Hi, I've got a rental firm that wants a walking humanoid robot for carrying boxes. They'd hire it out by the month to warehouses built for people. Staff who have never seen one will bump it, let it fall and scratch it, and the firm's own workshop has to turn it round between hires. They'd take 100 a year. I'd like to keep parts and assembly under about 60,000 euros each, without a big tooling bill up front, and body panels have to be affordable spares.

The usual box is 346 mm wide, 200 deep and 186 high. It comes either as a tote with an outside rim, up to 15 kg full, or as a plain carton, up to 3 kg. Tote rims sit 1.0 to 1.3 m above the floor on the belts and shelves. The robot has to walk through an 800 mm door with the box in its hands, stay under 1.9 m tall and weigh no more than 90 kg. It should run two hours on a charge at 450 W average, on 48 V like the rest of their fleet. The sites are indoors and dry but full of cardboard dust.

Safety matters a lot here. Anyone must be able to stop it, at the robot or from a few metres away, and it mustn't fold up or drop the box when they do. Work to IEC 60204-1, stop category 1. For service they hang machines from a gantry by two M8 eye bolts to DIN 580, so it needs somewhere to screw those in. The workshop should also be able to take off a damaged arm or leg and fit another without sending the robot back to us.

# The design

I start with weight, because every leg joint carries it. I budget 76 kg for the robot, so with a full tote 91 kg stands on the floor, or 893 N. For a hard step I take three times that, 2.7 kN. The height follows from the links: 85 mm from floor to ankle, 370 for the shank, 370 for the thigh, 155 up to the hip roll axis, 555 to the neck and 184 to the crown, 1,719 mm in all.

**Standing on one leg with a tote**

The hips are 220 mm apart. On one leg the hip roll drive holds trunk, arms and tote, about 57 kg at 110 mm, and the lifted leg, about 17 kg at 220 mm: 61.5 + 36.7 = 98.2 N·m. A 96 mm strain wave drive gives 87 N·m continuously and 150 at peak. Each hip is loaded about half the time, so the effective figure is 98.2/√2 = 69 N·m. Walking is fine. Standing on one leg for long is not, so control must set the other foot down in time.

The roll drive points backward from the pelvis and turns a round cradle, in which the yaw drive stands upright. I could hang the cradle on the roll drive alone. But the hip pitch drive can react 250 N·m across that output bearing, which is rated for 156. So a second bearing carries the cradle in front, about 125 mm away, and the couple becomes 2 kN at each end.

Below the yaw drive a fork straddles the thigh. Its inner cheek is a separate piece, so the leg comes in from the front, shifts 8 mm sideways onto the fork, and the cheek closes over it. The pitch drive locates the thigh, and the bearing in the cheek slides against a wave washer, so the two don't fight over the width.

**Keeping the lower leg light**

Walking with the knee bent about 55°, the knee stands 370 × sin 27.5° = 171 mm ahead of the load line. With about 86 kg above it that is 144 N·m, half the time, so about 102 effective. A 116 mm cycloidal drive gives 136 rated and 250 peak. I use cycloidal reducers for hip pitch, knee and ankles, where landing shocks come back through the teeth, and strain wave gears elsewhere.

The simple place for the knee drive is on the knee axis. I put it 122 mm below the hip pitch axis instead. Its inertia about the hip falls by (370/122)², about nine times, and the leg swings faster for the same motor. The price is two parallel rods on 48 mm cranks. One pulls while the other pushes, so their forces cancel on the knee's bearings. With the cranks square to the rods, peak torque puts 250/(2 × 0.048) = 2.6 kN in each. Fully bent, at 125°, the lever is 26 mm and the force 4.8 kN. With the leg straight the lever shrinks to 18 mm and the same torque would give 6.8 kN. A straight knee needs little torque, so control has to cap it there and keep the rods within 4.8 kN.

The ankle has two drives in the shank, one above the other, each pulling a rod to the heel. Together they pitch the foot with 2 × 80 = 160 N·m; opposed they roll it with 147. One drive on each ankle axis would need twice the motor and put the mass at the foot. The foot turns on a steel cross. Both rods, 3.2 kN at 50 mm cranks, and the 2.7 kN landing pass through each pair of its bearings, 2.95 kN apiece, or about 3.35 kN at 45° of pitch, where the rods' lever shrinks to 35 mm. That calls for needle bearings on hardened pins, with thrust washers for the end loads.

**Hands for totes and cartons**

Fingers would add a dozen small drives to break on hire, and the cost aim rules them out. Each hand is a flat 8 mm aluminium paddle with a 3 mm rubber pad. For a tote, its upper edge goes under the rim and carries 7.5 kg. For a carton, the paddles squeeze with 60 N. Taking friction of 0.7, that holds 2 × 60 × 0.7 = 84 N against the 29 N of 3 kg. The squeeze loads the wrist with 60 × 0.19 = 11.4 N·m, against 11.9 rated, so I can't press harder for long.

With rims at 1.0 to 1.3 m the paddle's middle can stay within 0.5 m of the shoulder. That is 7.5 × 9.81 × 0.5 = 37 N·m, about 45 with the arm, against 56 rated. The elbow is tighter: with the tote's middle over the paddle's, 415 mm of level forearm and hand gives 30.5 N·m, and the forearm's own weight brings it to about 35, which is the whole rating. Peak is 70.

**One drive family, few moulds**

All 29 axes use one construction in seven variants around five motor sizes: reducer and crossed roller bearing in front, then motor, brake (except in the neck), encoders and driver board, with a hollow shaft for cables. Rubber seals close the sockets and the shaft against dust, except at the waist drive, whose inner socket and shaft stay open inside the trunk, and at the neck's yaw drive, whose shaft is open at the top. Repeating the turned and bought parts serves the price.

At 100 robots a year, castings or forgings for the frame would each need tools and still need machining at every bearing seat. I mill the limb and pelvis frames from 7075 and cut the trunk's two 6 mm plates from 6061 by laser. Among the covers, size and shape decide. Chest, back, pack cover and the four thigh covers would fill a powder printer's bed, and the hirers will break them, so they get moulds, and only the pack cover's needs side cores. The black visor is moulded too. Helmet, apron, arm covers, shin guards and shoes are printed in PA12 and need no tools.

**Power, stopping and cables**

Two hours at 450 W is 900 Wh. Thirteen lithium cells in series at 20 Ah give 13 × 3.6 × 20 = 936 Wh. The battery sits behind the trunk, with its switch and charging socket in a window of the cover. The computers stand in the chest, and two fans draw air up through their fins.

The stop button is on top of the pack, and a radio receiver is in series with both its channels. On a stop the controller plants both feet and lowers the load, and after 1.5 s timers cut the drives' supply. Spring brakes then hold every axis except the neck's two. The knee's holds 4 × 67 = 268 N·m, more than the drive's peak.

Cables run from drive to drive, mostly through the hollow shafts, but past knee and ankle in outside loops. A closed drive takes one plug from outside, and the other is reached by pulling a rubber lid and bush, so a limb comes off at a bolted flange with one plug.

**Building and servicing it**

The pelvis comes first with its roll drives and cradles, then the trunk frame with computers and shoulders. Each leg is built on the bench and hung in its fork. The fork's second bearing is pressed on the drive's loose cap beforehand, so no pressing force goes through the reducer. Chest, battery, back and pack cover follow, then head and arms. Two steel posts behind the neck reach through the collar and take the eye bolts.

**Check against the brief**

Not yet in the model below: the knee's end stops, the stronger bearings, the larger battery, and the dust seals with their filter. All four hold up its release.

- Height under 1.9 m: met, 1.72 m.
- 800 mm door with the box: met, about 0.67 m over the elbows.
- At most 90 kg: met on the 76 kg budget, or 78 kg with the larger battery. The parts may then add up to nearer 82 kg, which would raise the leg loads by about 7%, so the first robot gets weighed.
- 15 kg tote, rims at 1.0 to 1.3 m: within peak at every joint, but the elbow has no continuous margin, and a tote held behind its middle goes over the rating. Totes must be carried with forearms sloped 30° and hands level, which cuts the load's 30.5 N·m to 7.5 × 9.81 × (0.295 × cos 30° + 0.12) = 27.6 N·m. Motor heat is to be tested.
- 3 kg carton: to be tested; the grip needs a friction of at least 0.25 on dusty card.
- Two hours at 450 W on 48 V: not met yet, and to be tested with the larger battery. The nominal 936 Wh leaves only 4%, but the battery's cut-off takes about 10%, and an aged one will fall further short. It needs at least 900/(0.8 × 0.9 × 46.8) = 27 Ah, for 80% left with age and 90% of that usable, which adds about 2 kg and some bulk.
- Stop category 1: circuit and brakes are provided; the whole sequence is to be tested with a tote and with a carton, which only the braked arms' squeeze then holds. Anyone beside the robot can press its button, but from a few metres only whoever holds the radio stop can, so the rental firm must be asked how many each site needs.
- Dust: not met yet, and to be tested once sealed; the waist and neck yaw drives are partly open, and the fans have no filter. The waist drive needs a lid and bush that let both legs' wires through, the neck's shaft a soft seal at its top in which its two cables can still twist, and the air inlet a filter, with the computers' cooling tested behind it.
- Bumps and falls: not shown; the loads of a fall on head, arms and battery have to be worked out, then tried on the first robot.
- Two M8 eye bolts: met for strength. Each bears 41 kg of an 82 kg robot against DIN 580's 140, and the neck plate's rear M4 screws 0.2 kN each against about 0.6 by friction. The upright helmet overhangs the posts, so the slings' way past it, with a bowed head or a spreader, is still to be settled.
- Limb exchange in the workshop: met by the bolted flanges and plugs; the flange's dowel keeps the zero that the driver stored on the bench.
- 100 a year and 60,000 euros: not costed. Shared drives, paddles, billet frames and printing most covers serve it. Eight cover moulds and the small rubber ones remain as tooling. Parts, assembly hours, moulds and each spare panel have to be priced before release.

Weak spots remain. In a hard landing with 150 N·m of side torque a knee bearing sees 2.7/2 + 150/69 = 3.5 kN, and the one in the fork's cheek nearly as much, against a static rating of about 2.9 kN for this 30 x 42 x 7 mm size. Knee and cheek need bearings of at least 5.5 kN, 1.5 times the load of an 82 kg robot, in larger seats, and the knee's screws must move outward to clear them. The ankle's two forks touch if 45° of pitch and 20° of roll come together, so control must keep out of that corner. The knee rods rely on the torque cap near straight. End stops must keep the knee between 10° and 125°, so that the lever never falls below 26 mm; the rods must then bear the brake's 268/(0.85 × 2 × 0.026) = 6.1 kN, because the reducer, 85% efficient, adds its friction when a fall forces the knee. Their pins and needle bearings have to be calculated for that, and the reducer's maker must confirm the 268/0.85 = 315 N·m behind it, above the 250 peak, or the brake must be weaker. The wires twist close to their limit in the shafts, which needs a life test.

design.py (build123d, millimetres) builds the pieces and their assembly, and ends with product, the parts list, where each made piece names the folder of its shop programs. Its other words: bodies: what moves as one, the first standing still; joins: how the copies of a body hold; joints: a tree, each at 0 in the pose drawn; loops: pins that close a linkage; couples: gears, screws, belts and cables; order: each copy with the way it comes from, and how far; show: about six seconds of the product at work; carries: the load of its use; yearly: how many are made in a year; spec: the ratings, loads, sizes and flows of such a product; drives: what moves each axis; tools: tool points with their payload; balances: it walks, flies, swims or balances; harnesses: wires and cables with their ends, holds and runs, cut to length. Part 1 of 5:

FILE: design.py
"""Walking humanoid that carries cartons between two paddles: 29 driven axes.

Each link has a frame on its axis. Upright with hanging arms, X is the robot's left, Y its back and Z up.
Limb pieces are drawn for the left side.
"""

import functools
import math
from dataclasses import dataclass, replace

from build123d import *


# ---------------------------------------------------------------- skeleton
HIP_X = 110  # hip centre from the middle
HIP_DROP = 155  # hip roll axis down to the pitch axis
THIGH = 370
SHANK = 370
ANKLE_H = 85  # ankle centre above the floor
WAIST_Z = 87  # top of the pelvis above the hip roll axes
SHOULDER_X = 222
SHOULDER_Z = 405
UPPER_ARM = 265
FOREARM = 225
WRIST = 70  # between the two wrist axes
NECK_Z = 555
KNEE_DRIVE_Z = -122  # knee drive below the hip pitch axis
KNEE_CRANK = 48  # radius of the knee rods' pins
KNEE_MID = 67.5  # knee angle at which the cranks stand square to the rods
KNEE_RODS = {"front rod": -1, "rear rod": 1}
ANKLE_CRANK = 50  # also the heel's lever
HEEL_X = 46  # lower balls of the ankle rods from the middle
CRANK_BALL_X = 67.5  # upper balls
BALL_HALF = 11.5  # from a ball's centre to the faces of its spacers
ANKLE_DRIVES = {"inner": (-1, -100), "outer": (1, -185)}  # side of the output, height below the knee

X, Y, Z = Vector(1, 0, 0), Vector(0, 1, 0), Vector(0, 0, 1)
SIDES = ("left", "right")

# joint: link it is on, link it moves, offset, direction, range from upright, angle as drawn (left, right)
TRUNK_AXES = {
    "waist": ("pelvis", "trunk", (0, 0, 0), Z, (-90, 90), (0, 0)),
    "neck yaw": ("trunk", "neck", (0, 0, NECK_Z), Z, (-60, 60), (0, 0)),
    "neck pitch": ("neck", "head", (0, 0, 0), X, (-30, 30), (0, 0)),
}
LIMB_AXES = {
    "hip roll": ("pelvis", "hip", (HIP_X, 0, 0), -Y, (-20, 35), (-4, 3)),
    "hip yaw": ("hip", "fork", (0, 0, 0), Z, (-40, 40), (0, 5)),
    "hip pitch": ("fork", "thigh", (0, 0, -HIP_DROP), -X, (-30, 100), (27, 36)),
    "knee": ("thigh", "shank", (0, 0, -THIGH), X, (0, 125), (56, 71)),
    "ankle pitch": ("shank", "cross", (0, 0, -SHANK), -X, (-30, 45), (29, 35)),
    "ankle roll": ("cross", "foot", (0, 0, 0), -Y, (-20, 20), (4, -3)),
    "shoulder pitch": ("trunk", "shoulder", (SHOULDER_X, 0, SHOULDER_Z), -X, (-50, 170), (19, 19)),
    "shoulder roll": ("shoulder", "yoke", (0, 0, 0), -Y, (-10, 120), (13, 13)),
    "arm twist": ("yoke", "upper arm", (0, 0, 0), Z, (-100, 100), (-14.4, -14.4)),
    "elbow": ("upper arm", "elbow link", (0, 0, -UPPER_ARM), -X, (0, 125), (72, 72)),
    "forearm twist": ("elbow link", "forearm", (0, 0, 0), Z, (-100, 100), None),
    "wrist pitch": ("forearm", "wrist", (0, 0, -FOREARM), -Y, (-45, 45), None),
    "wrist roll": ("wrist", "hand", (0, 0, -WRIST), -X, (-45, 45), None),
}
WRIST_AXES = ["forearm twist", "wrist pitch", "wrist roll"]  # these follow from the carton
TRUNK_LINKS = ("pelvis", "trunk", "neck", "head")


def turn(axis, angle):
    return Location((0, 0, 0), tuple(axis), angle)


def squared_wrist(elbow):
    """Forearm twist, wrist pitch and wrist roll that lay the paddle flat on the carton."""
    hand = elbow.inverse() * Rot(-90, 0, 0)
    x, y, z = ((hand * Pos(v)).position - hand.position for v in (X, Y, Z))
    return [math.degrees(a) for a in (math.atan2(x.Y, x.X), math.asin(x.Z), -math.atan2(y.Z, z.Z))]


def ankle_linkage(shank, foot, out, height):
    """Frames of one ankle crank and of its rod, which hangs from the crank's ball."""
    heel = (shank.inverse() * foot * Pos(out * HEEL_X, ANKLE_CRANK, 0)).position - Vector(out * CRANK_BALL_X, 0, height)
    reach = (heel.length**2 + ANKLE_CRANK**2 - ankle_rod_span(height) ** 2) / (2 * ANKLE_CRANK * math.hypot(heel.Y, heel.Z))
    crank = Pos(0, 0, height) * turn(X, math.degrees(math.atan2(heel.Z, heel.Y) + math.acos(reach)))
    ball = (crank * Pos(out * CRANK_BALL_X, ANKLE_CRANK, 0)).position
    up = (ball - heel - Vector(out * CRANK_BALL_X, 0, height)).normalized()
    return shank * crank, shank * Plane(ball, Y.cross(up).normalized(), up).location


def ankle_rod_span(height):
    return round(math.hypot(SHANK + height, CRANK_BALL_X - HEEL_X), 1)


def link_frames(side):
    """Angles and frames of one side's links, before the right side is mirrored."""
    frames, angles = {"pelvis": Location()}, {}
    for joint, (on, moves, offset, axis, _, pose) in (TRUNK_AXES | LIMB_AXES).items():
        angles[joint] = pose[side == "right"] if pose else squared_wrist(frames["elbow link"])[WRIST_AXES.index(joint)]
        frames[moves] = frames[on] * Pos(offset) * turn(axis, angles[joint])
    frames["knee crank"] = frames["thigh"] * Pos(0, 0, KNEE_DRIVE_Z) * turn(X, angles["knee"] - KNEE_MID)
    for name, way in KNEE_RODS.items():
        frames[name] = frames["knee crank"] * Pos(0, way * KNEE_CRANK, 0) * turn(X, KNEE_MID - angles["knee"])
    for name, (out, height) in ANKLE_DRIVES.items():
        frames[f"{name} crank"], frames[f"{name} rod"] = ankle_linkage(frames["shank"], frames["foot"], out, height)
    return angles, frames


POSE = {side: link_frames(side) for side in SIDES}
LIFT = Pos(0, 0, ANKLE_H - POSE["left"][1]["foot"].position.Z)


def flip(v, side):
    return Vector(-v.X, v.Y, v.Z) if side == "right" else v


def frame(link, side):
    return LIFT * POSE[side or "left"][1][link]


def point(link, side, p=(0, 0, 0)):
    """A point of a link, as the robot stands."""
    return flip((frame(link, side) * Pos(Vector(p))).position, side)


def heading(link, side, v):
    return point(link, side, v) - point(link, side)


def body(link, side):
    return link if not side or link in TRUNK_LINKS else f"{side} {link}"


# ---------------------------------------------------------------- sketches and features
PLANES = {"X": Plane.YZ, "Y": Plane.XZ, "Z": Plane.XY}  # sketches are in (y, z), (x, z) and (x, y)
CUT, KEEP = Mode.SUBTRACT, Mode.INTERSECT
LEAD_IN = 0.5


def polar(r, angle, centre=(0, 0)):
    return centre[0] + r * math.cos(math.radians(angle)), centre[1] + r * math.sin(math.radians(angle))


def circle_of(d, count, start=None):
    """Places on a bolt circle; they straddle the X axis unless start is given."""
    return [polar(d / 2, (180 / count if start is None else start) + k * 360 / count) for k in range(count)]


def disc(d, x=0, y=0):
    return Face(Wire.make_circle(d / 2, Plane((x, y, 0))))


def joined(bends):
    """A face from arcs (start, middle, end) and the straight lines between them."""
    edges = []
    for (a, m, b), (following, _, _) in zip(bends, bends[1:] + bends[:1]):
        if (a - b).length > 1e-6:
            edges.append(Edge.make_three_point_arc(a, m, b))
        if (following - b).length > 1e-6:
            edges.append(Edge.make_line(b, following))
    return Face(Wire(edges))


def outline(*corners, r=0):
    """A polygon of corners (x, y) or (x, y, radius)."""
    points, bends = [Vector(c[0], c[1]) for c in corners], []
    for k, p in enumerate(points):
        radius = corners[k][2] if len(corners[k]) > 2 else r
        back, on = (points[k - 1] - p).normalized(), (points[(k + 1) % len(points)] - p).normalized()
        half = math.radians(back.get_angle(on)) / 2
        reach = radius / math.tan(half)
        bends.append((p + back * reach, p + (back + on).normalized() * (radius / math.sin(half) - radius) if radius else p, p + on * reach))
    return joined(bends)


def rect(x0, x1, y0, y1, r=0):
    return outline((x0, y0), (x1, y0), (x1, y1), (x0, y1), r=r)


def both(*corners):
    """The corners of a right half, followed by their mirror images."""
    return [*corners, *((-c[0], *c[1:]) for c in corners[::-1] if c[0])]


def belt(*wheels):
    """The outline that runs anticlockwise round circles (x, y, r); a negative r is a hollow."""
    headings, bends = [], []
    for a, b in zip(wheels, wheels[1:] + wheels[:1]):
        span = math.hypot(b[0] - a[0], b[1] - a[1])
        headings.append(math.degrees(math.atan2(b[1] - a[1], b[0] - a[0]) - math.asin((b[2] - a[2]) / span)) - 90)
    for k, (x, y, r) in enumerate(wheels):
        sweep = (headings[k] - headings[k - 1]) % 360 - (360 if r < 0 else 0)
        bends.append(tuple(Vector(*polar(r, headings[k - 1] + sweep * f, (x, y))) for f in (0, 0.5, 1)))
    return joined(bends)


def slot(a, b, width):
    return belt((*a, width / 2), (*b, width / 2))


def pad(axis, start, end, *sketches, mode=Mode.ADD):
    """Extrudes sketches from start to end along "X", "Y", "Z" or a plane's normal."""
    plane, way = PLANES.get(axis, axis) if isinstance(axis, str) else axis, -1 if axis == "Y" else 1
    base = plane.offset(way * start)
    extrude([base * s for s in sketches], amount=abs(end - start), dir=plane.z_dir * math.copysign(1, way * (end - start)), mode=mode)


def pocket(axis, start, end, *sketches):
    pad(axis, start, end, *sketches, mode=CUT)


def spin(*corners, mode=Mode.ADD):
    """Revolves corners (diameter, z) or (diameter, z, chamfer) about Z."""
    points, profile = [Vector(c[0] / 2, c[1]) for c in corners], []
    for k, p in enumerate(points):
        cut = corners[k][2] if len(corners[k]) > 2 else 0
        profile += [p + (points[j % len(points)] - p).normalized() * cut for j in (k - 1, k + 1)] if cut else [p]
    revolve(Plane.XZ * Face(Wire.make_polygon(profile)), Axis.Z, mode=mode)


def bore(axis, mouth, end, d, x=0, y=0):
    """A seat, with a lead-in at its mouth."""
    pocket(axis, mouth, end, disc(d, x, y))
    plane, way = PLANES.get(axis, axis) if isinstance(axis, str) else axis, -1 if axis == "Y" else 1
    start = Plane(plane.from_local_coords((x, y, way * mouth)), z_dir=plane.z_dir * math.copysign(1, way * (end - mouth)))
    add(Solid.make_cone(d / 2 + LEAD_IN, d / 2 - LEAD_IN, 2 * LEAD_IN, start), mode=CUT)


def facing(origin, z_dir, x_dir=None):
    z_dir = Vector(z_dir)
    return Plane(origin, x_dir or (Y if abs(z_dir.X) > 0.9 else X), z_dir)


def mirrored(part):
    with BuildPart() as other:
        add(part.mirror(Plane.YZ))
    return other.part


# ---------------------------------------------------------------- screws
# thread: pitch, clearance hole, head diameter, counterbore, key
METRIC = {2: (0.4, 2.4, 3.8, 4.4, 1.5), 2.5: (0.45, 2.9, 4.5, 5.2, 2), 3: (0.5, 3.4, 5.5, 6.2, 2.5), 4: (0.7, 4.5, 7, 7.8, 3), 5: (0.8, 5.5, 8.5, 9.5, 4), 6: (1, 6.6, 10, 11, 5),
          8: (1.25, 9, 13, 14, 6)}
TAPPING_D = 2.9  # screws that cut their own thread in the covers
TAPPING_PILOT = 2.3


def stock_length(least):
    return next(n for n in (5, 6, 8, 10, 12, 14, 16, 18, 20, 25, 30, 35, 40, 45, 50) if n >= least - 1e-6)


@dataclass
class Screws:
    """Socket screws whose heads bear on a plane. grip: what they clamp; sunk: depth of their counterbores."""

    m: float
    length: float
    plane: Plane
    spots: list
    grip: float
    sunk: float = 0
    button: bool = False

    def discs(self, d):
        return [disc(d, *spot) for spot in self.spots]

    def moved(self, place):
        return replace(self, plane=Plane(place * self.plane.location))

    def threads(self, depth):
        """The tapped holes that a bought part has for them."""
        ends = [[list((self.plane.location * Pos(*spot, -self.grip - z)).position) for z in (0, depth)] for spot in self.spots]
        return [{"male": False, "d": self.m, "pitch": METRIC[self.m][0], "from": a, "to": b} for a, b in ends]


def clearance(*sets):
    for s in sets:
        _, hole, _, counterbore, _ = METRIC[3 if s.m == TAPPING_D else s.m]
        pocket(s.plane, 0, -s.grip, *s.discs(hole))
        if s.sunk:
            pocket(s.plane, 0, s.sunk, *s.discs(counterbore))


def tapped(*sets, through=0):
    """Threads that end past the screws' tips, over the tap drill's deeper hole; or through a wall of that thickness."""
    for s in sets:
        if s.m == TAPPING_D:
            pocket(s.plane, -s.grip, -s.length - 2, *s.discs(TAPPING_PILOT))
            continue
        pitch = METRIC[s.m][0]
        depth = s.grip + through if through else s.length + 1.5 * pitch
        pocket(s.plane, -s.grip, -depth, *s.discs(s.m))
        if not through:
            pocket(s.plane, -depth, -depth - 2 * pitch, *s.discs(s.m - pitch))


def threaded(screws, depth):
    """Tapped holes of a bought part."""
    pocket(screws.plane, -screws.grip, -screws.grip - depth, *screws.discs(screws.m))


def pairs(*spots):
    return [(s * x, y) for x, y in spots for s in (-1, 1)]


def make_screw(m, length, button):
    """ISO 4762 socket screw, ISO 7380 button head, or a pan-head tapping screw."""
    with BuildPart() as screw:
        if m == TAPPING_D:
            spin((0, -length), (m, -length, 0.9), (m, 0), (5.6, 0), (5.6, 2.4, 0.9), (0, 2.4))
            pocket("Z", 1, 2.4, rect(-1.5, 1.5, -0.35, 0.35), rect(-0.35, 0.35, -1.5, 1.5))
        elif button:
            spin((0, -length), (m, -length, 0.1 * m), (m, 0), (1.75 * m, 0), (1.75 * m, 0.08 * m), (1.58 * m, 0.22 * m), (0.8 * m, 0.55 * m), (0, 0.55 * m))
            pocket("Z", 0.2 * m, m, outline(*circle_of(0.77 * m, 6, 0)))
        else:
            _, _, head, _, key = METRIC[m]
            spin((0, -length), (m, -length, 0.12 * m), (m, 0), (head, 0), (head, m, 0.09 * m), (0, m))
            pocket("Z", 0.45 * m, m, outline(*circle_of(key / math.cos(math.pi / 6), 6, 0)))
    return screw.part


# ---------------------------------------------------------------- dowels
DOWEL_L = {3: 8, 4: 10, 5: 12}  # ISO 2338
DOWEL_FIT = 0.02  # of the reamers: under for the half that is pressed in, over for the half that a piece slides on
REAM_STOCK = 0.2


@dataclass
class Dowels:
    """Pins that stand half their length out of a plane."""

    d: int
    plane: Plane
    spots: list

    def discs(self, more):
        return [disc(self.d + more, *spot) for spot in self.spots]

    def moved(self, place):
        return Dowels(self.d, Plane(place * self.plane.location), self.spots)


def dowel_holes(pins, through):
    pocket(pins.plane, 0, through, *pins.discs(DOWEL_FIT))


def dowel_seats(*sets, fit=-DOWEL_FIT):
    """Reamed past the pins' ends, over the drill's deeper hole."""
    for pins in sets:
        depth = DOWEL_L[pins.d] / 2 + 0.5
        pocket(pins.plane, 0, -depth, *pins.discs(fit))
        pocket(pins.plane, -depth, -depth - 1.5, *pins.discs(-REAM_STOCK))


def make_dowel(d):
    with BuildPart() as pin:
        spin((0, 0), (d, 0, d / 10), (d, DOWEL_L[d], d / 10), (0, DOWEL_L[d]))
    return pin.part


# ---------------------------------------------------------------- rotary servo units
# A unit's axis is Z. It seats on its link at z = 0, with the output above and the motor below.
# Its seat and its output each carry a dowel. With the two in line on the bench, the driver stores the joint's zero.
PLAY = 0.04  # of a pilot in its bore
TIGHT = 0.02  # of a bearing in its seat, N7
INNER_TIGHT = 0.015  # the same of the small bearing in the rotor shaft
JOURNAL = 0.01  # of a bearing on its journal, k5
RELIEF = 0.1  # off a shaft that a bearing slides along
BOND = 0.06  # round a bonded part
CAP_PLAY = 0.2  # of a cap's skirt
BOARD_T = 1.6
PILOT_H = 3
SPIGOT_H = 1.45  # centres the reducer in the motor housing
RETAINER_T = 1  # shuts the rotor bearing in, under the spigot
RECESS = 2.5  # for both
BEARING_W = 4  # of the thin bearings on and in the rotor shaft
CARRIER_WALL = 2.5  # of a cycloidal reducer, ahead of the rotor shaft
BRAKE_L, BRAKE_LUG = 8, 4.8  # length of a brake, width of the lug that clocks it
RING_T = 1.5  # magnet rings
SENSOR_H, SENSOR_GAP = 0.9, 0.4
STAND_OFF = 2.5  # of the board from the housing's end, on lobes
CAP_WALL, CAP_TOP, CAP_SKIRT = 1.5, 2, 5
JOURNAL_TOP, JOURNAL_FOOT, JOURNAL_END = 5.5, 3.3, 10.3  # the hip pitch cap's top, and both ends of its journal above it
LEAD_D, SLEEVE_D, LEAD_NOTCH = 1.2, 1.9, 3.2  # leads from windings, thermistor and brake to the board; their PTFE sleeves; their way past the brake
SOCKET_GAP = 1.4  # beside a socket in its window
SQUEEZE, RUBBER_T = 0.15, 1  # of the caps' seals
SOCKET_SQUEEZE, EDGE_SQUEEZE = 0.25, 0.35  # of the outer one, on the socket's flanks and on the board's edge
BUSH_GRIP = 3.5  # a cable bush grips with its end
BUNDLES = {16: 5, 12: 3, 10: 2.9, 8: 2.9}  # hole of the bush in each size of shaft, a little under the loose wires' bundle
LID_BOSS, LID_HOLE = 5, 3.3  # where the wires leave through a lid
PHASE_ANGLES, THERMISTOR_ANGLES, BRAKE_ANGLES = (243, 270, 297), (42, 54), (122, 136)


@dataclass
class Socket:
    mouth: float  # from the footprint's origin
    length: float  # with its leads
    body: float
    width: float
    height: float
    middle: float  # above the board
    plug: float  # stands out of the mouth
    amps: float  # of a contact
    mm2: float
    pins: tuple  # of 48 V, ground, CAN high and CAN low


# The Micro-Fit sockets are of the Micro-Fit+ series
SOCKETS = {"Micro-Fit 2x3": Socket(12.4, 16.8, 10, 12.7, 8.4, 3.9, 8, 12.5, 1.35, ((1, 4), (2, 5), (3,), (6,))),
           "Micro-Fit 2x2": Socket(12.4, 16.8, 10, 9.7, 8.4, 3.9, 8, 12.5, 1.35, ((1,), (2,), (3,), (4,))),
           "Nano-Fit 2x2": Socket(12.9, 13.2, 8.4, 6, 7, 3.1, 7, 6, 0.55, ((1,), (2,), (3,), (4,)))}


@dataclass
class Unit:
    name: str
    d: float  # outside
    plate: float  # the link's wall that it is screwed to
    spigot: float
    mount: tuple  # bolt circle, thread, count, dowel
    output: float
    flange: tuple  # the same
    pilot: float
    bore: float  # for cables
    tube: float
    gear: float  # length of the reducer behind its seat
    pitch_d: float  # of its teeth
    motor: tuple  # outside, stack, end winding, air gap diameter, rotor bore
    bearing: tuple  # bore, outside, width
    inner: float  # outside of the inner bearing
    brake: float  # N m at the rotor
    plug: str
    cycloidal: bool = False

    def __post_init__(self):
        self.nose = self.plate + 1  # the output face
        self.spline = round(self.gear * (3 / 8 if self.cycloidal else 1 / 3), 1)
        self.wall = -self.gear - RECESS - self.bearing[2]  # behind the rotor bearing
        self.stack = self.wall - 1.5 - self.motor[2]
        self.stack_end = self.stack - self.motor[1]
        self.coil_end = self.stack_end - self.motor[2]
        self.collar = self.stack_end - 3  # back of the rotor's shoulder
        self.brake_top = self.coil_end - 0.5
        self.cup = self.brake_top - (BRAKE_L + 0.5 if self.brake else 0)  # back of the rotor's magnet ring
        self.rings = self.cup - 1.2 - RING_T  # face of both magnet rings
        self.board = self.rings - SENSOR_GAP - SENSOR_H
        self.front = -CARRIER_WALL if self.cycloidal else -self.gear + self.spline  # the rotor shaft's end
        self.steady = self.cup + 1 if self.cycloidal else self.front - BEARING_W  # back of the bearing between rotor shaft and output tube
        self.opening = self.bore + 2  # in the cap, for the cable bush
        self.bush = 13 if self.bore < 10 else 6.5  # it reaches so far past the board's face; further where the plug stands close to the axis
        self.outlet = 2 if self.bore < 10 else 0  # x of a lid's outlet; in the neck two cables share the shaft
        self.room = 6.1 if self.plug.startswith("Nano") else 7.1  # above the board
        self.length = -self.board + BOARD_T + self.room + CAP_TOP
        self.ring = self.d / 2 + 1  # radius of the link round it
        self.output_track, self.output_ring, self.rotor_track = (30.6, 34, 39.1) if self.tube > 15 else (26.1, 29, 32.6)  # diameters, for 32 and for 48 or 40 pole pairs
        self.lead_r = max(self.motor[0] / 2 - 4, self.rotor_track / 2 + 2.5)
        self.hub = self.bearing[0] + 4
        self.board_r = self.d / 2 - CAP_WALL - 0.7
        m = 2.5 if self.d < 70 else 3
        self.lobe = 1.4 * m  # radius round a cap's screw
        gaps = [polar(self.mount[0] / 2, way * (120 if self.mount[2] == 6 else 90)) for way in (-1, 1)]
        self.tie_screws = Screws(m, 16, facing((0, 0, 12 - self.gear), Z), gaps, 12, self.gear - 12)
        grip = self.length + self.board - m - 0.2
        self.cap_screws = Screws(m, stock_length(grip + 1.5 * m), facing((0, 0, self.board - grip), -Z), circle_of(self.d - 10, 2 if self.d < 90 else 4), grip, m + 0.2)
        # The cap of the largest unit may carry a bearing, so it seats on the housing, and the board has screws of its own
        self.seated = self.name == "A"
        self.board_screws = Screws(m, 6, facing((0, 0, self.board - BOARD_T), -Z), pairs(polar(self.d / 2 - 5, 20), polar(self.d / 2 - 5, -20)) * self.seated, BOARD_T)
        self.seat_dowel = Dowels(self.mount[3], Plane.XY, [(self.mount[0] / 2, 0)])
        self.flange_dowel = Dowels(self.flange[3], Plane.XY.offset(self.nose), [(-self.flange[0] / 2, 0)])

    def mount_screws(self):
        circle, m, count, _ = self.mount
        grip = self.plate - m - 0.2 + self.gear
        return Screws(m, stock_length(grip + 1.4 * m), facing((0, 0, grip - self.gear), Z), circle_of(circle, count), grip, m + 0.2)

    def flange_screws(self, thickness=0, sunk=0):
        circle, m, count, _ = self.flange
        return Screws(m, stock_length(thickness - sunk + 1.2 * m), facing((0, 0, self.nose + thickness - sunk), Z), circle_of(circle, count), thickness - sunk, sunk)

    def leads(self, angles):
        return [polar(self.lead_r, a) for a in angles]

    def mouth(self, ref, plug):
        """x of the inner socket J1 or of the outer one J2; both open toward +x."""
        return SOCKETS[plug].length + 1.5 - self.board_r if ref == "J1" else self.board_r - 1.5


# The strain wave gears have the long cups of sizes 25, 20, 17 and 14: 34, 29, 26.5 and 23.5
UNITS = {u.name: u for u in (
    Unit("A", 116, 10, 90, (104, 5, 8, 5), 82, (62, 6, 8, 5), 40, 16, 20, 23, 84, (100, 15, 5.5, 76, 62), (30, 42, 7), 27, 4, "Micro-Fit 2x3", cycloidal=True),
    Unit("B", 96, 8, 72, (84, 5, 6, 5), 64, (48, 5, 6, 5), 32, 16, 20, 33, 63.5, (70, 18, 5, 51, 40), (30, 37, BEARING_W), 27, 1.5, "Micro-Fit 2x3"),
    Unit("D", 76, 7, 55, (66, 4, 6, 4), 49, (38, 5, 6, 5), 25, 12, 15, 28, 50.8, (60, 10, 4.5, 43, 33), (25, 32, BEARING_W), 21, 0.9, "Micro-Fit 2x2"),
    Unit("E", 66, 6, 48, (58, 3, 6, 3), 42, (32, 4, 6, 4), 20, 10, 12, 25.5, 43.2, (50, 14, 4, 35, 26), (20, 27, BEARING_W), 18, 0.5, "Nano-Fit 2x2"),
    Unit("F", 58, 5, 40, (50, 3, 4, 3), 34, (26, 3, 6, 3), 16, 8, 10, 22.5, 35.6, (40, 14, 3.5, 28, 20), (17, 23, BEARING_W), 15, 0, "Nano-Fit 2x2"))}
UNITS["C"] = replace(UNITS["D"], name="C", gear=25, bearing=(25, 37, 7), cycloidal=True)  # the ankles' unit
UNITS["G"] = replace(UNITS["F"], name="G", brake=0.3)  # the wrists' unit
OUTLETS = {"A": ("Knee", "Micro-Fit 2x2", 10), "D": ("Shoulder roll", "Nano-Fit 2x2", 6)}  # where a limb's wires get thinner, J1 is a smaller socket behind a fuse


def twin(u, *traits):
    """The first unit with the same traits, whose pieces this one shares."""
    return next(v for v in UNITS.values() if all(getattr(v, trait) == getattr(u, trait) for trait in traits))


def housing_blank(u):
    od, front, neck = u.motor[0], -u.gear, u.d - 2 * CAP_WALL - (PLAY if u.seated else CAP_PLAY)
    seat, lip = u.bearing[1] - TIGHT, u.bearing[1] - 2
    spin((u.spigot + PLAY, front, 0.4), (u.d, front, 0.5), (u.d, u.board + CAP_SKIRT), (neck, u.board + CAP_SKIRT), (neck, u.board, 0.5),
         (od + 1 + BOND, u.board, 0.5), (od + 1 + BOND, u.brake_top), (od + BOND, u.brake_top), (od + BOND, u.stack), (od - 3, u.stack), (od - 3, u.wall - 1),
         (lip, u.wall - 1), (lip, u.wall), (seat, u.wall), (seat, front - RECESS, 0.3), (u.spigot + PLAY, front - RECESS))


HOUSING_GROOVE = (92, -47, -52)  # round the hip and waist drives


def make_drive_housing(u):
    """The board stands on lobes, with air between its copper and the housing."""
    with BuildPart() as housing:
        housing_blank(u)
        if u.name == "B":
            d, start, end = HOUSING_GROOVE
            spin((d, start), (u.d, start), (u.d, end), (d, end), mode=CUT)
        with BuildPart(mode=CUT):
            pad("Z", u.board, u.board + STAND_OFF, disc(u.d))
            pocket("Z", u.board, u.board + STAND_OFF, *u.cap_screws.discs(2 * u.lobe), *u.board_screws.discs(2 * u.lobe))
        if u.brake:
            pocket("Z", u.board, u.brake_top - BRAKE_L + 3, rect(0, u.motor[0] / 2 + 4.6, -2.5, 2.5, 2.2))
        tapped(u.mount_screws(), u.tie_screws, u.cap_screws, *[u.board_screws] * u.seated)
    return housing.part


def make_rotor_shaft(u):
    """In a cycloidal unit it has a bearing on each side of the eccentric; the front one, in the reducer's carrier, slides on it."""
    d, seat, end, way, inner = u.bearing[0], u.motor[4] - BOND, u.cup - 0.8, u.tube + 2, u.inner - INNER_TIGHT
    step = [(d + 2, u.wall), (d + 2, u.wall - 1.5), (seat, u.wall - 1.5, 0.2) if seat > d + 4 else (seat, u.wall - 2.5)]
    if u.cycloidal:
        nose = [(way, u.front, 0.25), (d - JOURNAL, u.front, 0.5), (d - JOURNAL, -u.gear - RECESS + 1), (d + JOURNAL, -u.gear - RECESS)]
        tail = [(inner, end, 0.25), (inner, u.steady + BEARING_W), (way, u.steady + BEARING_W)]
    else:
        nose, tail = [(inner, u.front, 0.25), (d + JOURNAL, u.front, 0.25)], [(way, end), (way, u.steady), (inner, u.steady)]
    with BuildPart() as shaft:
        spin(*nose, (d + JOURNAL, u.wall), *step, (seat, u.collar + 2), (seat + 3, u.collar + 2), (seat + 3, u.collar), (d, u.collar), (d, end, 0.2), *tail)
    return shaft.part


def make_bearing_retainer(u):
    with BuildPart() as retainer:
        pad("Z", 0, RETAINER_T, disc(u.spigot - 0.5))
        pocket("Z", 0, RETAINER_T, disc(u.bearing[1] - 2))
    return retainer.part


def make_output_tube(u):
    """Its head is the pilot of the driven link; its far end carries the output's magnet ring."""
    top, journal, past = u.nose + PILOT_H, u.tube + JOURNAL, u.steady - 1
    with BuildPart() as tube:
        spin((u.bore, top, 0.8), (u.pilot - PLAY, top, 0.5), (u.pilot - PLAY, u.nose - 2), (journal, u.nose - 2), (journal, past), (u.tube - RELIEF, past - 1),
             (u.tube - RELIEF, u.rings, 0.3), (u.bore, u.rings, 0.3))
    return tube.part


def cap_blank(u, journal=False):
    end, skirt = -u.length, u.d - 2 * CAP_WALL
    rim, lobes = u.board + CAP_SKIRT - (0 if u.seated else 0.2), u.board - BOARD_T - (0.3 if u.seated else 0)
    shoulder, tip = end - JOURNAL_FOOT, end - JOURNAL_END
    boss = [(44, end), (34, end - 2.5), (34, shoulder), (30 + JOURNAL, shoulder), (30 + JOURNAL, tip, 0.5), (u.opening, tip, 0.5)] if journal else [(u.opening, end, 0.5)]
    spin((skirt, rim, 0.3), (u.d, rim), (u.d, end, 1), *boss, (u.opening, lobes), (skirt, lobes))


def inner_window(u, journal=False):
    """Both ends and the half width of the cap's window over J1 and its plug."""
    start = min(u.mouth("J1", plug) - SOCKETS[plug].body - 2.5 for plug in (u.plug, *OUTLETS.get(u.name, ())[1:2]))
    return start, -23 if journal else 0, SOCKETS[u.plug].width / 2 + SOCKET_GAP


def make_drive_cap(u, journal=False):
    """Both sockets stand in windows, so that a closed unit is plugged; rubber shuts both. The hip pitch unit's cap carries the fork's second bearing."""
    top, (start, end, half) = u.board - BOARD_T, inner_window(u, journal)
    with BuildPart() as cap:
        cap_blank(u, journal)
        with BuildSketch(Plane.XY.offset(top)) as room:
            Circle(u.d / 2 - CAP_WALL - 0.5)
            with Locations(*u.cap_screws.spots):
                Circle(u.lobe + 0.4, mode=CUT)
            fillet([v for v in room.vertices() if abs(v.Y) > 10 and math.hypot(v.X, v.Y) > u.d / 2 - CAP_WALL - 0.6], 3.2)
        extrude(amount=(JOURNAL_TOP if journal else CAP_TOP) - u.room - CAP_TOP, mode=CUT)
        pocket("Z", top, CAP_TOP - u.length, rect(start, 6, -half, half, 3.2))
        pocket("Z", top, -u.length - 3, rect(start, end, -half, half, 3.2))
        pocket("Z", u.board, -u.length, rect(u.mouth("J2", u.plug) - SOCKETS[u.plug].body - 2.5, u.d, -half, half, 3.2))
        clearance(u.cap_screws)
    return cap.part


def board_edge(u, more=0):
    """The board's outline, about the mouth of J2."""
    return disc(2 * (u.board_r + more), -u.mouth("J2", u.plug))


def make_socket_seal(u):
    """Bonded into the outer window; it closes round J2, and presses on the board's edge. Drawn about the socket's mouth, standing on the board."""
    socket = SOCKETS[u.plug]
    side, half, roof = socket.width / 2, socket.width / 2 + SOCKET_GAP + SQUEEZE, socket.height + 1.2
    with BuildPart() as seal:
        pad("Z", -BOARD_T, 0, rect(0, 3, -half, half))
        pocket("Z", -BOARD_T, 0, board_edge(u, -EDGE_SQUEEZE))
        pad("Z", 0, roof, rect(-1, 3, -half, half))
        pad("Z", u.room, roof, outline((-socket.body - 2.5 - SQUEEZE, -half, 3.3), (0, -half), (0, half), (-socket.body - 2.5 - SQUEEZE, half, 3.3)))
        pocket("Z", 0, socket.height, rect(-socket.body, 0, SOCKET_SQUEEZE - side, side - SOCKET_SQUEEZE))
        pocket("Z", -0.4, roof, rect(0, 3, -side - 0.2, side + 0.2))  # the plug's way
    return seal.part


def make_cap_lid(u, journal=False, outlet=False):
    """Pressed into the inner window once J1 is plugged. outlet: the wires leave through it, and are threaded before their housing goes on."""
    face, (start, end, half) = -u.length, inner_window(u, journal)

    def window(more):
        return [rect(start - more, end + more, -half - more, half + more, 3.2 + more), *[disc(u.opening + 2 * more)] * (not journal)]

    with BuildPart() as lid:
        pad("Z", face, face + CAP_TOP, *window(SQUEEZE))
        pocket("Z", face, face + CAP_TOP, *window(-RUBBER_T))
        pad("Z", face, face - RUBBER_T, *window(0.9 if journal else 1.5))
        if outlet:
            flare = 0.3 if u.outlet else 1.5
            pad("Z", face, face - LID_BOSS, disc(LID_HOLE + 5, u.outlet))
            pocket("Z", face, face - LID_BOSS, disc(LID_HOLE, u.outlet))
            add(Solid.make_cone(LID_HOLE / 2 + flare, LID_HOLE / 2, flare, facing((u.outlet, 0, face), -Z)), mode=CUT)
    return lid.part


def make_cable_bush(u, blind):
    """Stands in the board's middle hole, with its tail in the output tube. It shuts the shaft, and takes the wires' twist off the plug."""
    hole, tail, wires = u.bore + 1 + 2 * SQUEEZE, u.bore - 1, BUNDLES[u.bore]
    way = [(0, u.bush), (0, -0.6)] if blind else [(wires, u.bush), (wires, u.bush - BUSH_GRIP), (tail - 1.4, u.bush - BUSH_GRIP - 2), (tail - 1.4, 0.6), (tail + 0.8, -0.6)]
    with BuildPart() as bush:
        spin((u.bore + 1.8, -0.6), (u.bore + 1.8, 0), (hole, 0), (hole, BOARD_T + 0.4, 0.3), (tail, BOARD_T + 0.4), (tail, u.bush, 0.5), *way)
    return bush.part


def make_blanking_plug(d):
    with BuildPart() as plug:
        spin((0, 1), (d + 3, 1, 0.5), (d + 3, 0), (d + 2 * SQUEEZE, 0), (d + 2 * SQUEEZE, -5, 0.5), (d - 3, -5), (d - 3, 0), (0, 0))
    return plug.part


def make_driver_board(u):
    """It lies face down, so its y is the unit's -y."""
    with BuildPart() as board:
        pad("Z", 0, BOARD_T, disc(2 * u.board_r))
        pins = u.leads(PHASE_ANGLES + THERMISTOR_ANGLES + (BRAKE_ANGLES if u.brake else ()))
        hole = u.cap_screws.m + 0.2
        pocket("Z", 0, BOARD_T, disc(u.bore + 1), *u.cap_screws.discs(hole), *u.board_screws.discs(hole), *(disc(LEAD_D + 0.2, x, -y) for x, y in pins))
    return board.part


def make_stator(u):
    """A jig clocks it while the adhesive sets. The leads of its windings and of a thermistor among them run to the board in sleeves."""
    od, _, end, gap, _ = u.motor
    with BuildPart() as stator:
        spin((gap, u.stack), (gap + 1.5, u.stack), (gap + 1.5, u.stack + end, 1), (od - 4.4, u.stack + end, 1), (od - 4.4, u.stack), (od, u.stack), (od, u.stack_end),
             (od - 4.4, u.stack_end), (od - 4.4, u.coil_end, 0.8), (gap + 1.5, u.coil_end, 0.8), (gap + 1.5, u.stack_end), (gap, u.stack_end))
        pad("Z", u.stack_end, u.board - BOARD_T - 1, *(disc(LEAD_D, *p) for p in u.leads(PHASE_ANGLES + THERMISTOR_ANGLES)))
    return stator.part


def make_lead_sleeve(u):
    """From the winding to the board; in the smallest units it ends short of the encoder's cup."""
    tight = u.lead_r > u.motor[0] / 2 - 4
    return make_ring(LEAD_D, SLEEVE_D, u.cup + 0.2 if tight else u.board + 0.5, u.stack_end if tight else u.coil_end)


def make_ring(inside, outside, start, end):
    with BuildPart() as ring:
        spin((inside, start), (outside, start), (outside, end), (inside, end))
    return ring.part


def make_bearing_ring(size, outer):
    """Ball bearing to ISO 15, standing on z = 0; balls and seals go with the outer ring."""
    bore, outside, width = size
    race = bore + 0.32 * (outside - bore)
    with BuildPart() as ring:
        if outer:
            land = outside - 0.32 * (outside - bore)
            spin((race + 0.1, 0.3), (land, 0.3), (land, 0), (outside, 0), (outside, width), (land, width), (land, width - 0.3), (race + 0.1, width - 0.3))
        else:
            spin((bore, 0), (race, 0), (race, width), (bore, width))
    return ring.part


def make_brake_body(u):
    """Its lug stands in the housing's notch. The stator's sleeved leads pass freely through its open slots; its own two stand in its potting."""
    top, outside = u.brake_top, u.motor[0] + 1
    end, rim = top - BRAKE_L, 2 * u.lead_r - 4
    with BuildPart() as brake:
        spin((u.hub + 1, top), (outside, top), (outside, end), (u.hub + 1, end), (u.hub + 1, top - 3.2), (rim, top - 3.2), (rim, top - 1.4), (u.hub + 1, top - 1.4))
        pad("Z", end, end + 2.5, rect(u.lead_r, outside / 2 + 1.8, -BRAKE_LUG / 2, BRAKE_LUG / 2))
        pocket("Z", top, end, *(slot(polar(u.lead_r, a), polar(outside / 2, a), LEAD_NOTCH) for a in PHASE_ANGLES + THERMISTOR_ANGLES))
        pad("Z", end, u.board - BOARD_T - 1, *(disc(LEAD_D, *p) for p in u.leads(BRAKE_ANGLES)))
    return brake.part


def make_brake_disc(u):
    bore, rim, top = u.bearing[0] + BOND, 2 * u.lead_r - 5, u.brake_top
    with BuildPart() as rotor:
        spin((bore, u.collar), (u.hub, u.collar), (u.hub, top - 1.6), (rim, top - 1.6), (rim, top - 3), (u.hub, top - 3), (u.hub, top - 5), (bore, top - 5))
    return rotor.part


def make_rotor_encoder_ring(u):
    """A steel cup round the output's ring, with the magnet track on its rim."""
    bore, shoulder = u.bearing[0] + BOND, u.brake_top - 5 if u.brake else u.collar
    inside, outside = u.output_ring + 1, u.rotor_track + 2.6
    with BuildPart() as ring:
        spin((bore, shoulder), (u.hub - 1, shoulder), (u.hub - 1, u.cup), (outside, u.cup), (outside, u.rings), (inside, u.rings), (inside, u.cup - 0.8), (bore, u.cup - 0.8))
    return ring.part


def reducer_holes(u):
    mount = u.mount_screws()
    pocket("Z", 0, -u.gear, *mount.discs(METRIC[mount.m][1]))
    clearance(u.tie_screws)


def race(u, gap):
    """The vee in which the crossed rollers run."""
    d, z = u.output + gap, u.plate / 2
    return [(d, z + 1.5), (d + 3, z), (d, z - 1.5)]


def make_output_bearing_outer(u):
    joint, inside = -u.gear + u.spline, u.output + 0.4
    with BuildPart() as ring:
        spin((inside, u.plate - 0.5), *race(u, 0.4), (inside, 0), (u.pitch_d + 1, -0.2), (u.pitch_d + 1, joint), (u.d, joint), (u.d, 0, 1),
             (u.spigot - PLAY, 0), (u.spigot - PLAY, u.plate - 0.5, 0.5))
        reducer_holes(u)
        dowel_seats(u.seat_dowel)
    return ring.part


def make_output_ring(u):
    with BuildPart() as ring:
        spin((u.pilot, u.nose), (u.output, u.nose, 0.4), *race(u, 0), (u.output, 0), (u.tube + BOND, 0), (u.tube + BOND, u.nose - 2), (u.pilot, u.nose - 2))
        threaded(u.flange_screws(), u.nose)
        dowel_seats(u.flange_dowel, fit=1.5 * DOWEL_FIT)  # bonded, so that no press loads the crossed rollers
    return ring.part


def make_circular_spline(u):
    joint = -u.gear + u.spline
    with BuildPart() as ring:
        spin((u.pitch_d + 0.2, joint), (u.d, joint), (u.d, -u.gear, 0.5), (u.spigot, -u.gear), (u.spigot, -u.gear - SPIGOT_H), (u.pitch_d + 0.2, -u.gear - SPIGOT_H))
        reducer_holes(u)
    return ring.part


def make_flexspline(u):
    d, boss, end = u.pitch_d, 0.64 * u.pitch_d, -u.gear - 1
    with BuildPart() as cup:
        spin((u.tube + 1, 0), (boss, 0), (boss, -0.6), (d, -0.6, 1), (d, end), (d - 1.2, end), (d - 1.2, -1.2, 0.7), (boss, -1.2), (boss, -3), (u.tube + 1, -3))
    return cup.part


def make_input_gear(u, outside):
    """Wave generator or double eccentric, bonded to the shaft with its hub against the rotor bearing."""
    d, top, end = u.bearing[0], -u.gear + u.spline, -u.gear - 1
    with BuildPart() as gear:
        spin((d + BOND, top), (outside, top), (outside, end), (d + 2, end), (d + 2, -u.gear - RECESS), (d + BOND, -u.gear - RECESS))
    return gear.part


def make_cycloid_discs(u):
    top, thick, cam, back = -u.gear + u.spline, u.spline / 2, u.bearing[0] + 8.2, u.front - u.bearing[2] - 0.5
    with BuildPart() as carrier:
        pad("Z", 0, -0.6, disc(0.64 * u.pitch_d))
        pad("Z", -0.6, back, disc(u.pitch_d - 3))
        pad("Z", back, -u.gear - 0.5, *(disc((u.pitch_d - cam) / 4, *p) for p in circle_of((u.pitch_d + cam) / 2, 6)))
        for start in (top, top - thick - 0.5):
            pad("Z", start, start - thick, disc(u.pitch_d))
        spin((0, 0), (u.tube + 1, 0), (u.tube + 1, u.front + 1), (u.bearing[1] - 3, u.front + 1), (u.bearing[1] - 3, u.front), (u.bearing[1] - TIGHT, u.front), (u.bearing[1] - TIGHT, back),
             (cam, back), (cam, -u.gear - 1), (0, -u.gear - 1), mode=CUT)
    return carrier.part


def make_carrier_ring(u, outer):
    """The rotor shaft's front bearing."""
    return make_bearing_ring(u.bearing, outer)


# Of each unit: ratio, rated and peak N m, degrees a second.
# Rated is the motor's torque times the ratio, at 85% through a cycloidal and 70% through a strain wave gear; the driver keeps the peak within the reducer's.
KINDS = {
    "A": (67, 136, 250, 265),
    "B": (100, 87, 150, 170),
    "C": (89, 37, 80, 320),
    "D": (160, 56, 110, 180),
    "E": (120, 35, 70, 210),
    "F": (100, 11.9, 30, 300),
    "G": (100, 11.9, 30, 300),
}
MOTOR_RATINGS = {"A": "2.4 N m, 3000 rpm", "B": "1.25 N m, 2900 rpm", "D": "0.5 N m, 4800 rpm", "E": "0.42 N m, 4200 rpm", "F": "0.17 N m, 5000 rpm"}
TILT_RATINGS = {"A": 300, "B": 156, "D": 91, "E": 64, "F": 41}  # N m across the output bearing, without end


@dataclass
class Drive:
    """A unit in the robot. seat: in the frame of the link that holds it, x toward its outer socket;
    offset: that link's origin as the driven link sees it, at zero; groove: the way its cable leaves the driven link's flange."""

    kind: str
    holder: str
    driven: str
    seat: Plane
    offset: tuple
    groove: Vector
    thickness: float  # of the driven link's flange
    sunk: float = 0  # its screws' counterbores

    def __post_init__(self):
        self.unit = UNITS[self.kind]
        self.out = Plane(self.seat.origin + Vector(self.offset), self.groove, self.seat.z_dir)
        self.mount = self.unit.mount_screws().moved(self.seat.location)
        self.flange = self.unit.flange_screws(self.thickness, self.sunk).moved(self.out.location)


def seat_for(drive, lead_in=True, other_side=None):
    """Centring bore, dowel and screw holes in the link that holds a drive. Where no tool reaches the mouth, the unit's own lead-in serves.
    other_side: the plane across which a link that both sides share has a second dowel hole."""
    u, screws, pin = drive.unit, drive.mount, drive.unit.seat_dowel.moved(drive.seat.location)
    pocket(drive.seat, 0, u.plate, disc(u.spigot), *screws.discs(METRIC[screws.m][1]))
    if lead_in:
        bore(drive.seat, 0, u.plate, u.spigot)
    pocket(screws.plane, 0, screws.sunk, *screws.discs(METRIC[screws.m][3]))
    dowel_holes(pin, u.plate)
    if other_side:
        way, normal = drive.seat.x_dir, other_side.z_dir
        dowel_holes(replace(pin, plane=Plane(drive.seat.origin, way - normal * 2 * way.dot(normal), drive.seat.z_dir)), u.plate)


def flange_for(drive, lead_in=True):
    """Pilot bore, dowel and screw holes in the link that a drive turns."""
    u = drive.unit
    pocket(drive.out, u.nose, u.nose + drive.thickness, disc(u.pilot))
    if lead_in:
        bore(drive.out, u.nose, u.nose + PILOT_H, u.pilot)
    clearance(drive.flange)
    dowel_holes(u.flange_dowel.moved(drive.out.location), drive.thickness)


def slant(a, b, angle):
    """The direction that leans from a toward b."""
    return a * math.cos(math.radians(angle)) + b * math.sin(math.radians(angle))


ROLL_SEAT_Y, YAW_SEAT_Z, THIGH_SEAT_X, SHANK_X = 71, -42, 37, 40
SHOULDER_SEAT_X, NECK_SEAT_Z, SHOULDER_SEAT_Y, TWIST_SEAT_Z, ELBOW_SEAT_X = 139, 425, -31, -64, 35
FOREARM_SEAT_Z, WRIST_SEAT_Y, HAND_SEAT_X, HEAD_SEAT_X = -58, 35, 28, 24

DRIVES = {
    "waist": Drive("B", "trunk", "pelvis", facing((0, 0, WAIST_Z + 9), -Z, X), (0, 0, 0), Y, 10),
    "neck yaw": Drive("F", "trunk", "neck", facing((0, 0, NECK_SEAT_Z), Z, X), (0, 0, -NECK_Z), -X, 6),
    "neck pitch": Drive("F", "neck", "head", facing((HEAD_SEAT_X, 0, 0), X, -Y), (0, 0, 0), Z, 6, 3.2),
    "hip roll": Drive("B", "pelvis", "hip", facing((HIP_X, ROLL_SEAT_Y, 0), -Y, -X), (-HIP_X, 0, 0), Z, 24, 16),
    "hip yaw": Drive("B", "hip", "fork", facing((0, 0, YAW_SEAT_Z), -Z, slant(Y, -X, 60)), (0, 0, 0), X, 12),
    "hip pitch": Drive("A", "thigh", "fork", facing((THIGH_SEAT_X, 0, 0), X, slant(-Z, Y, 67.5)), (0, 0, -HIP_DROP), Z, 12, 6.2),
    "knee": Drive("A", "thigh", "knee crank", facing((THIGH_SEAT_X, 0, KNEE_DRIVE_Z), X, slant(Z, Y, 67.5)), (0, 0, -KNEE_DRIVE_Z), Y, 9, 6.2),
    **{f"{name} ankle": Drive("C", "shank", f"{name} crank", facing((out * SHANK_X, 0, z), out * X, slant(out * Z, Y, 60)), (0, 0, -z), Y, 8, 5.2) for name, (out, z) in ANKLE_DRIVES.items()},
    "shoulder pitch": Drive("D", "trunk", "shoulder", facing((SHOULDER_SEAT_X, 0, SHOULDER_Z), X, -Z), (-SHOULDER_X, 0, -SHOULDER_Z), Y, 29),
    "shoulder roll": Drive("D", "shoulder", "yoke", facing((0, SHOULDER_SEAT_Y, 0), -Y, -X), (0, 0, 0), -Z, 11, 5.2),
    "arm twist": Drive("E", "upper arm", "yoke", facing((0, 0, TWIST_SEAT_Z), Z, slant(Y, -X, 30)), (0, 0, 0), -Y, 10, 4.2),
    "elbow": Drive("E", "upper arm", "elbow link", facing((ELBOW_SEAT_X, 0, -UPPER_ARM), X, slant(Z, Y, 30)), (0, 0, UPPER_ARM), -Z, 8, 4.2),
    "forearm twist": Drive("E", "forearm", "elbow link", facing((0, 0, FOREARM_SEAT_Z), Z, slant(-X, Y, 30)), (0, 0, 0), X, 9),
    "wrist pitch": Drive("G", "forearm", "wrist", facing((0, WRIST_SEAT_Y, -FOREARM), Y, slant(Z, -X, 45)), (0, 0, FOREARM), -Z, 6, 3.2),
    "wrist roll": Drive("G", "wrist", "hand", facing((HAND_SEAT_X, 0, -WRIST), X, slant(Z, Y, 45)), (0, 0, WRIST), -Z, 6, 3.2),
}
EMPTY_SHAFTS = ("knee", "outer ankle", "neck pitch")  # no wires pass these
OUTLET_LIDS = ("knee", "outer ankle", "neck yaw")  # here the lid grips a cable


# ---------------------------------------------------------------- screws between the pieces
PELVIS_FRONT, PELVIS_BACK, PELVIS_TOP, PELVIS_HALF = -64, 63, 70, 34  # front and back of the centre block, top of the plates on it, and the block's half width
CRADLE_Y = 62
FORK_X, FORK_HALF = 48, 35  # inner face of the outer arm, half width
STEM_X = 20
SHANK_OUT = SHANK_X + 7
STRUT_Y = 20
LUG_X, LUG_Y, LUG_T = 20, 22, 11  # inner faces of the strut's arms and of the ankle seat's lugs, and their thickness
LUG_BOSS_D, LUG_BOSS_L = 28, 14.5  # round each ankle bearing, from the lug's inner face
ANKLE_NEEDLES, ANKLE_THRUST = (16, 22, 14), (18, 32, 1.5)  # bore, outside, width of the ankle's bearings and thrust washers
END_PLAY = 0.15  # between each thrust washer and its lug
CROSS_X, CROSS_Y = (lug - END_PLAY - ANKLE_THRUST[2] for lug in (LUG_X, LUG_Y))  # the cross's shoulders behind the washers
CROSS_HALF, CROSS_NOSE = 12, 1  # half of an arm's width, and the nose that centres its washer
ANKLE_PIN_L, PIN_SOCKET_D, PIN_SOCKET_L = 15, 12, 4  # a pin above its shoulder, and its socket in the cross
SOLE_T, FOOT_TOP, FOOT_SENSOR_H = 6, 16, 22
TRUNK_Y, TRUNK_PLATE = 50, 6  # inner faces and thickness of the trunk's two plates
TRUNK_OUT = TRUNK_Y + TRUNK_PLATE
NECK_PLATE_Z = NECK_SEAT_Z + 5
WRIST_COVER_X = HAND_SEAT_X + 5
HAND_Z, HAND_SENSOR_H = -44, 20
PADDLE_X, PADDLE_END, PADDLE_HALF, PAD_T = -70, -172, 36, 3
SHELF_X, SHELF_Z = 36, 86
RAIL_X, RAIL_T, RAIL_Z = 97, 3, 220


def on_x(m, length, x, spots, grip, sunk=0):
    """Screws along X with their heads outward, at places (y, z)."""
    way = math.copysign(1, x)
    return Screws(m, length, facing((x, 0, 0), way * X, Y), [(y, way * z) for y, z in spots], grip, sunk)


def on_y(m, length, y, way, spots, grip, sunk=0):
    """Screws along Y with their heads toward way, at places (x, z)."""
    return Screws(m, length, facing((0, y, 0), way * Y, -way * X), [(-way * x, z) for x, z in spots], grip, sunk)


def on_z(m, length, z, way, spots, grip, sunk=0):
    return Screws(m, length, facing((0, 0, z), way * Z), [(x, way * y) for x, y in spots], grip, sunk)


# pelvis and legs
PELVIS_SCREWS = [on_y(6, 20, y, way, pairs((22, 14), (22, 52)), grip) for y, way, grip in ((PELVIS_FRONT - 10, -1, 10), (ROLL_SEAT_Y, 1, 8))]
PELVIS_DOWELS = [Dowels(5, facing((0, y, 33), way * Y), pairs((26, 0))) for y, way in ((PELVIS_FRONT, -1), (PELVIS_BACK, 1))]  # they keep both hip roll bearings in line
TRUNNION_SCREWS = Screws(4, 10, facing((0, 0, 3), Z), circle_of(62, 12), 3, 3)
TRUNNION_SEAT = facing((HIP_X, PELVIS_FRONT - 10, 0), -Y)
CRADLE_TOP, CLIP_X, CLIP_Y, CLIP_D = 38, -22, 51, 8.2
CLIP_SCREW = on_z(3, 8, CRADLE_TOP + 2, 1, [(0, CRADLE_Y - 3.8)], 2)
CHEEK_SCREWS = on_x(5, 16, -44, [(y, -57) for y in (-25, 0, 25)], 8, 20)
CHEEK_DOWELS = Dowels(5, facing((-36, 0, -57), -X), pairs((12.5, 0)))
THIGH_FACE = THIGH_SEAT_X + UNITS["A"].plate
KNEE_LUG_Z = KNEE_DRIVE_Z - 66
THIGH_PLATE_SCREWS = on_x(6, 30, THIGH_FACE - 6.2, [*pairs((43, KNEE_DRIVE_Z / 2), (27, KNEE_LUG_Z + 2)), (0, KNEE_LUG_Z - 2)], THIGH_FACE - 6.2 - STEM_X, 6.2)
THIGH_DOWELS = Dowels(5, facing((STEM_X, 0, KNEE_DRIVE_Z / 2), X), pairs((28, 0)))
KNEE_CIRCLE = 55
KNEE_DISC_SCREWS = Screws(6, 20, facing((SHANK_OUT + 4, 0, 0), X, Y), circle_of(KNEE_CIRCLE, 8), 11, 6)  # through the shank's plates into the clevis
KNEE_HUB_SCREWS = Screws(6, 20, facing((0, 0, 4), Z), circle_of(KNEE_CIRCLE, 4), 11)
KNEE_HUB_SEAT = facing((-SHANK_OUT, 0, 0), -X, Y)
STRUT_SCREWS = [on_x(5, 12, s * (SHANK_X + 2), pairs((11, -238), (10, -264)), 2, 5) for s in (-1, 1)]
BRACE_Z, BRACE_HALF = -49, 10.5
BRACE_SCREWS = [on_x(4, 10, s * (SHANK_X + 2.8), pairs((7, BRACE_Z)), 2.8, 4.2) for s in (-1, 1)]
STRUT_DOWELS = [Dowels(5, facing((s * SHANK_X, 0, -252), s * X, Z), pairs((17, 0))) for s in (-1, 1)]  # they take the shank's bending
BRACE_DOWELS = [Dowels(3, facing((s * SHANK_X, 0, BRACE_Z), s * X), [(0, 0)]) for s in (-1, 1)]  # they clock the clevis
ANKLE_PINS = [facing(way * (reach + CROSS_NOSE), way, Z) for way, reach in ((X, CROSS_X), (-X, CROSS_X), (Y, CROSS_Y), (-Y, CROSS_Y))]  # their shoulders
PIN_SCREW = Screws(5, 25, facing((0, 0, ANKLE_PIN_L), Z), [(0, 0)], ANKLE_PIN_L + PIN_SOCKET_L)
ANKLE_FACE, ANKLE_CAP_T = -LUG_Y - 12.5, 7  # front of the ankle's seat, and the cap on it
ANKLE_CAP_SCREWS = on_y(3, 10, ANKLE_FACE - 3.8, -1, pairs((13.5, ANKLE_H - 14)), 3.8, 3.2)
CRANK_SCREW = on_x(6, 30, CRANK_BALL_X + BALL_HALF, [(ANKLE_CRANK, 0)], 2 * BALL_HALF)
HEEL_SCREWS = [on_x(6, 30, s * (HEEL_X + BALL_HALF), [(ANKLE_CRANK, 0)], 2 * BALL_HALF) for s in (-1, 1)]
SEAT_SCREWS = on_z(6, 16, FOOT_TOP + FOOT_SENSOR_H + 8, 1, pairs((27, 13), (27, -13)), 8)
FOOT_SCREWS = on_z(6, 12, FOOT_TOP - 3.5, -1, circle_of(60, 4), 3.5, 6.5)
# trunk, head and arms
BASE_SCREWS = [on_y(4, 16, s * TRUNK_OUT, s, pairs((45, WAIST_Z + 5), (100, WAIST_Z + 5)), TRUNK_PLATE) for s in (-1, 1)]
SHOULDER_SCREWS = [on_y(4, 14, s * TRUNK_OUT, s, [(SHOULDER_SEAT_X + 3.5, z) for z in (375, 389, 403)], TRUNK_PLATE) for s in (-1, 1)]
SHOULDER_PINS = [(SHOULDER_SEAT_X + 3.5, z) for z in (365, 413)]  # they take the arm's moments off the screws
SPRING_PIN_HOLE, SPRING_PIN_L = 3.05, 12  # ISO 8752, 3 mm in H12
NECK_SCREWS = [on_y(4, 14, s * TRUNK_OUT, s, pairs((10, NECK_SEAT_Z - 1), (30, NECK_SEAT_Z - 1)), TRUNK_PLATE) for s in (-1, 1)]
RAIL_SCREWS = on_y(5, 8, TRUNK_OUT + RAIL_T, 1, [(112, RAIL_Z + z) for z in (-66, 0, 66)], RAIL_T)
BATTERY_SCREWS = on_x(5, 10, RAIL_X + RAIL_T, [(y, RAIL_Z + z) for y in (150, 186) for z in (-60, 60)], RAIL_T)
COMPUTER_Z = {"Motion computer": 160, "Vision computer": 300}
COMPUTER_SCREWS = on_y(4, 12, -TRUNK_Y, 1, pairs((56, -42), (56, 42)), TRUNK_PLATE)
POWER_BOARD = facing((0, -TRUNK_Y + 8, 272), Y, -X)
POWER_SIZE = (180, 110)
POWER_SOCKETS = {"battery": (-74, -55), "right leg": (21, 7), "left leg": (-21, 7), "waist": (0, 7), "right arm": (56, 24), "left arm": (-56, 24), "neck": (0, 30),
                 "motion": (-28, 44), "vision": (22, 44), "stop": (42, 44), "left fan": (-44, 6), "right fan": (44, 6), "dump": (-78, 14)}
BRANCHES = {"left leg": (20, 10), "right leg": (20, 10), "waist": (10, 1.5), "left arm": (10, 3), "right arm": (10, 3), "neck": (4, 0.5)}  # fuse, and mean amps at the hardest work
POWER_SCREWS = Screws(3, 14, POWER_BOARD.offset(BOARD_T), pairs((52, -50), (70, 50)), BOARD_T + 8)
COMPUTER_HALF, COMPUTER_H, COMPUTER_D, FIN_H = 65, 104, 65, 35
AERIAL_SEAT, SMA_D = facing((COMPUTER_HALF, -71, 10), X), 6.35  # on both sides of the vision computer
FAN_SEAT = facing((31, -91, 237), -Z)  # between the computers, blowing upward
FAN_SCREWS = Screws(TAPPING_D, 22, facing((0, 0, 0), -Z), pairs((25, -25), (25, 25)), 15)
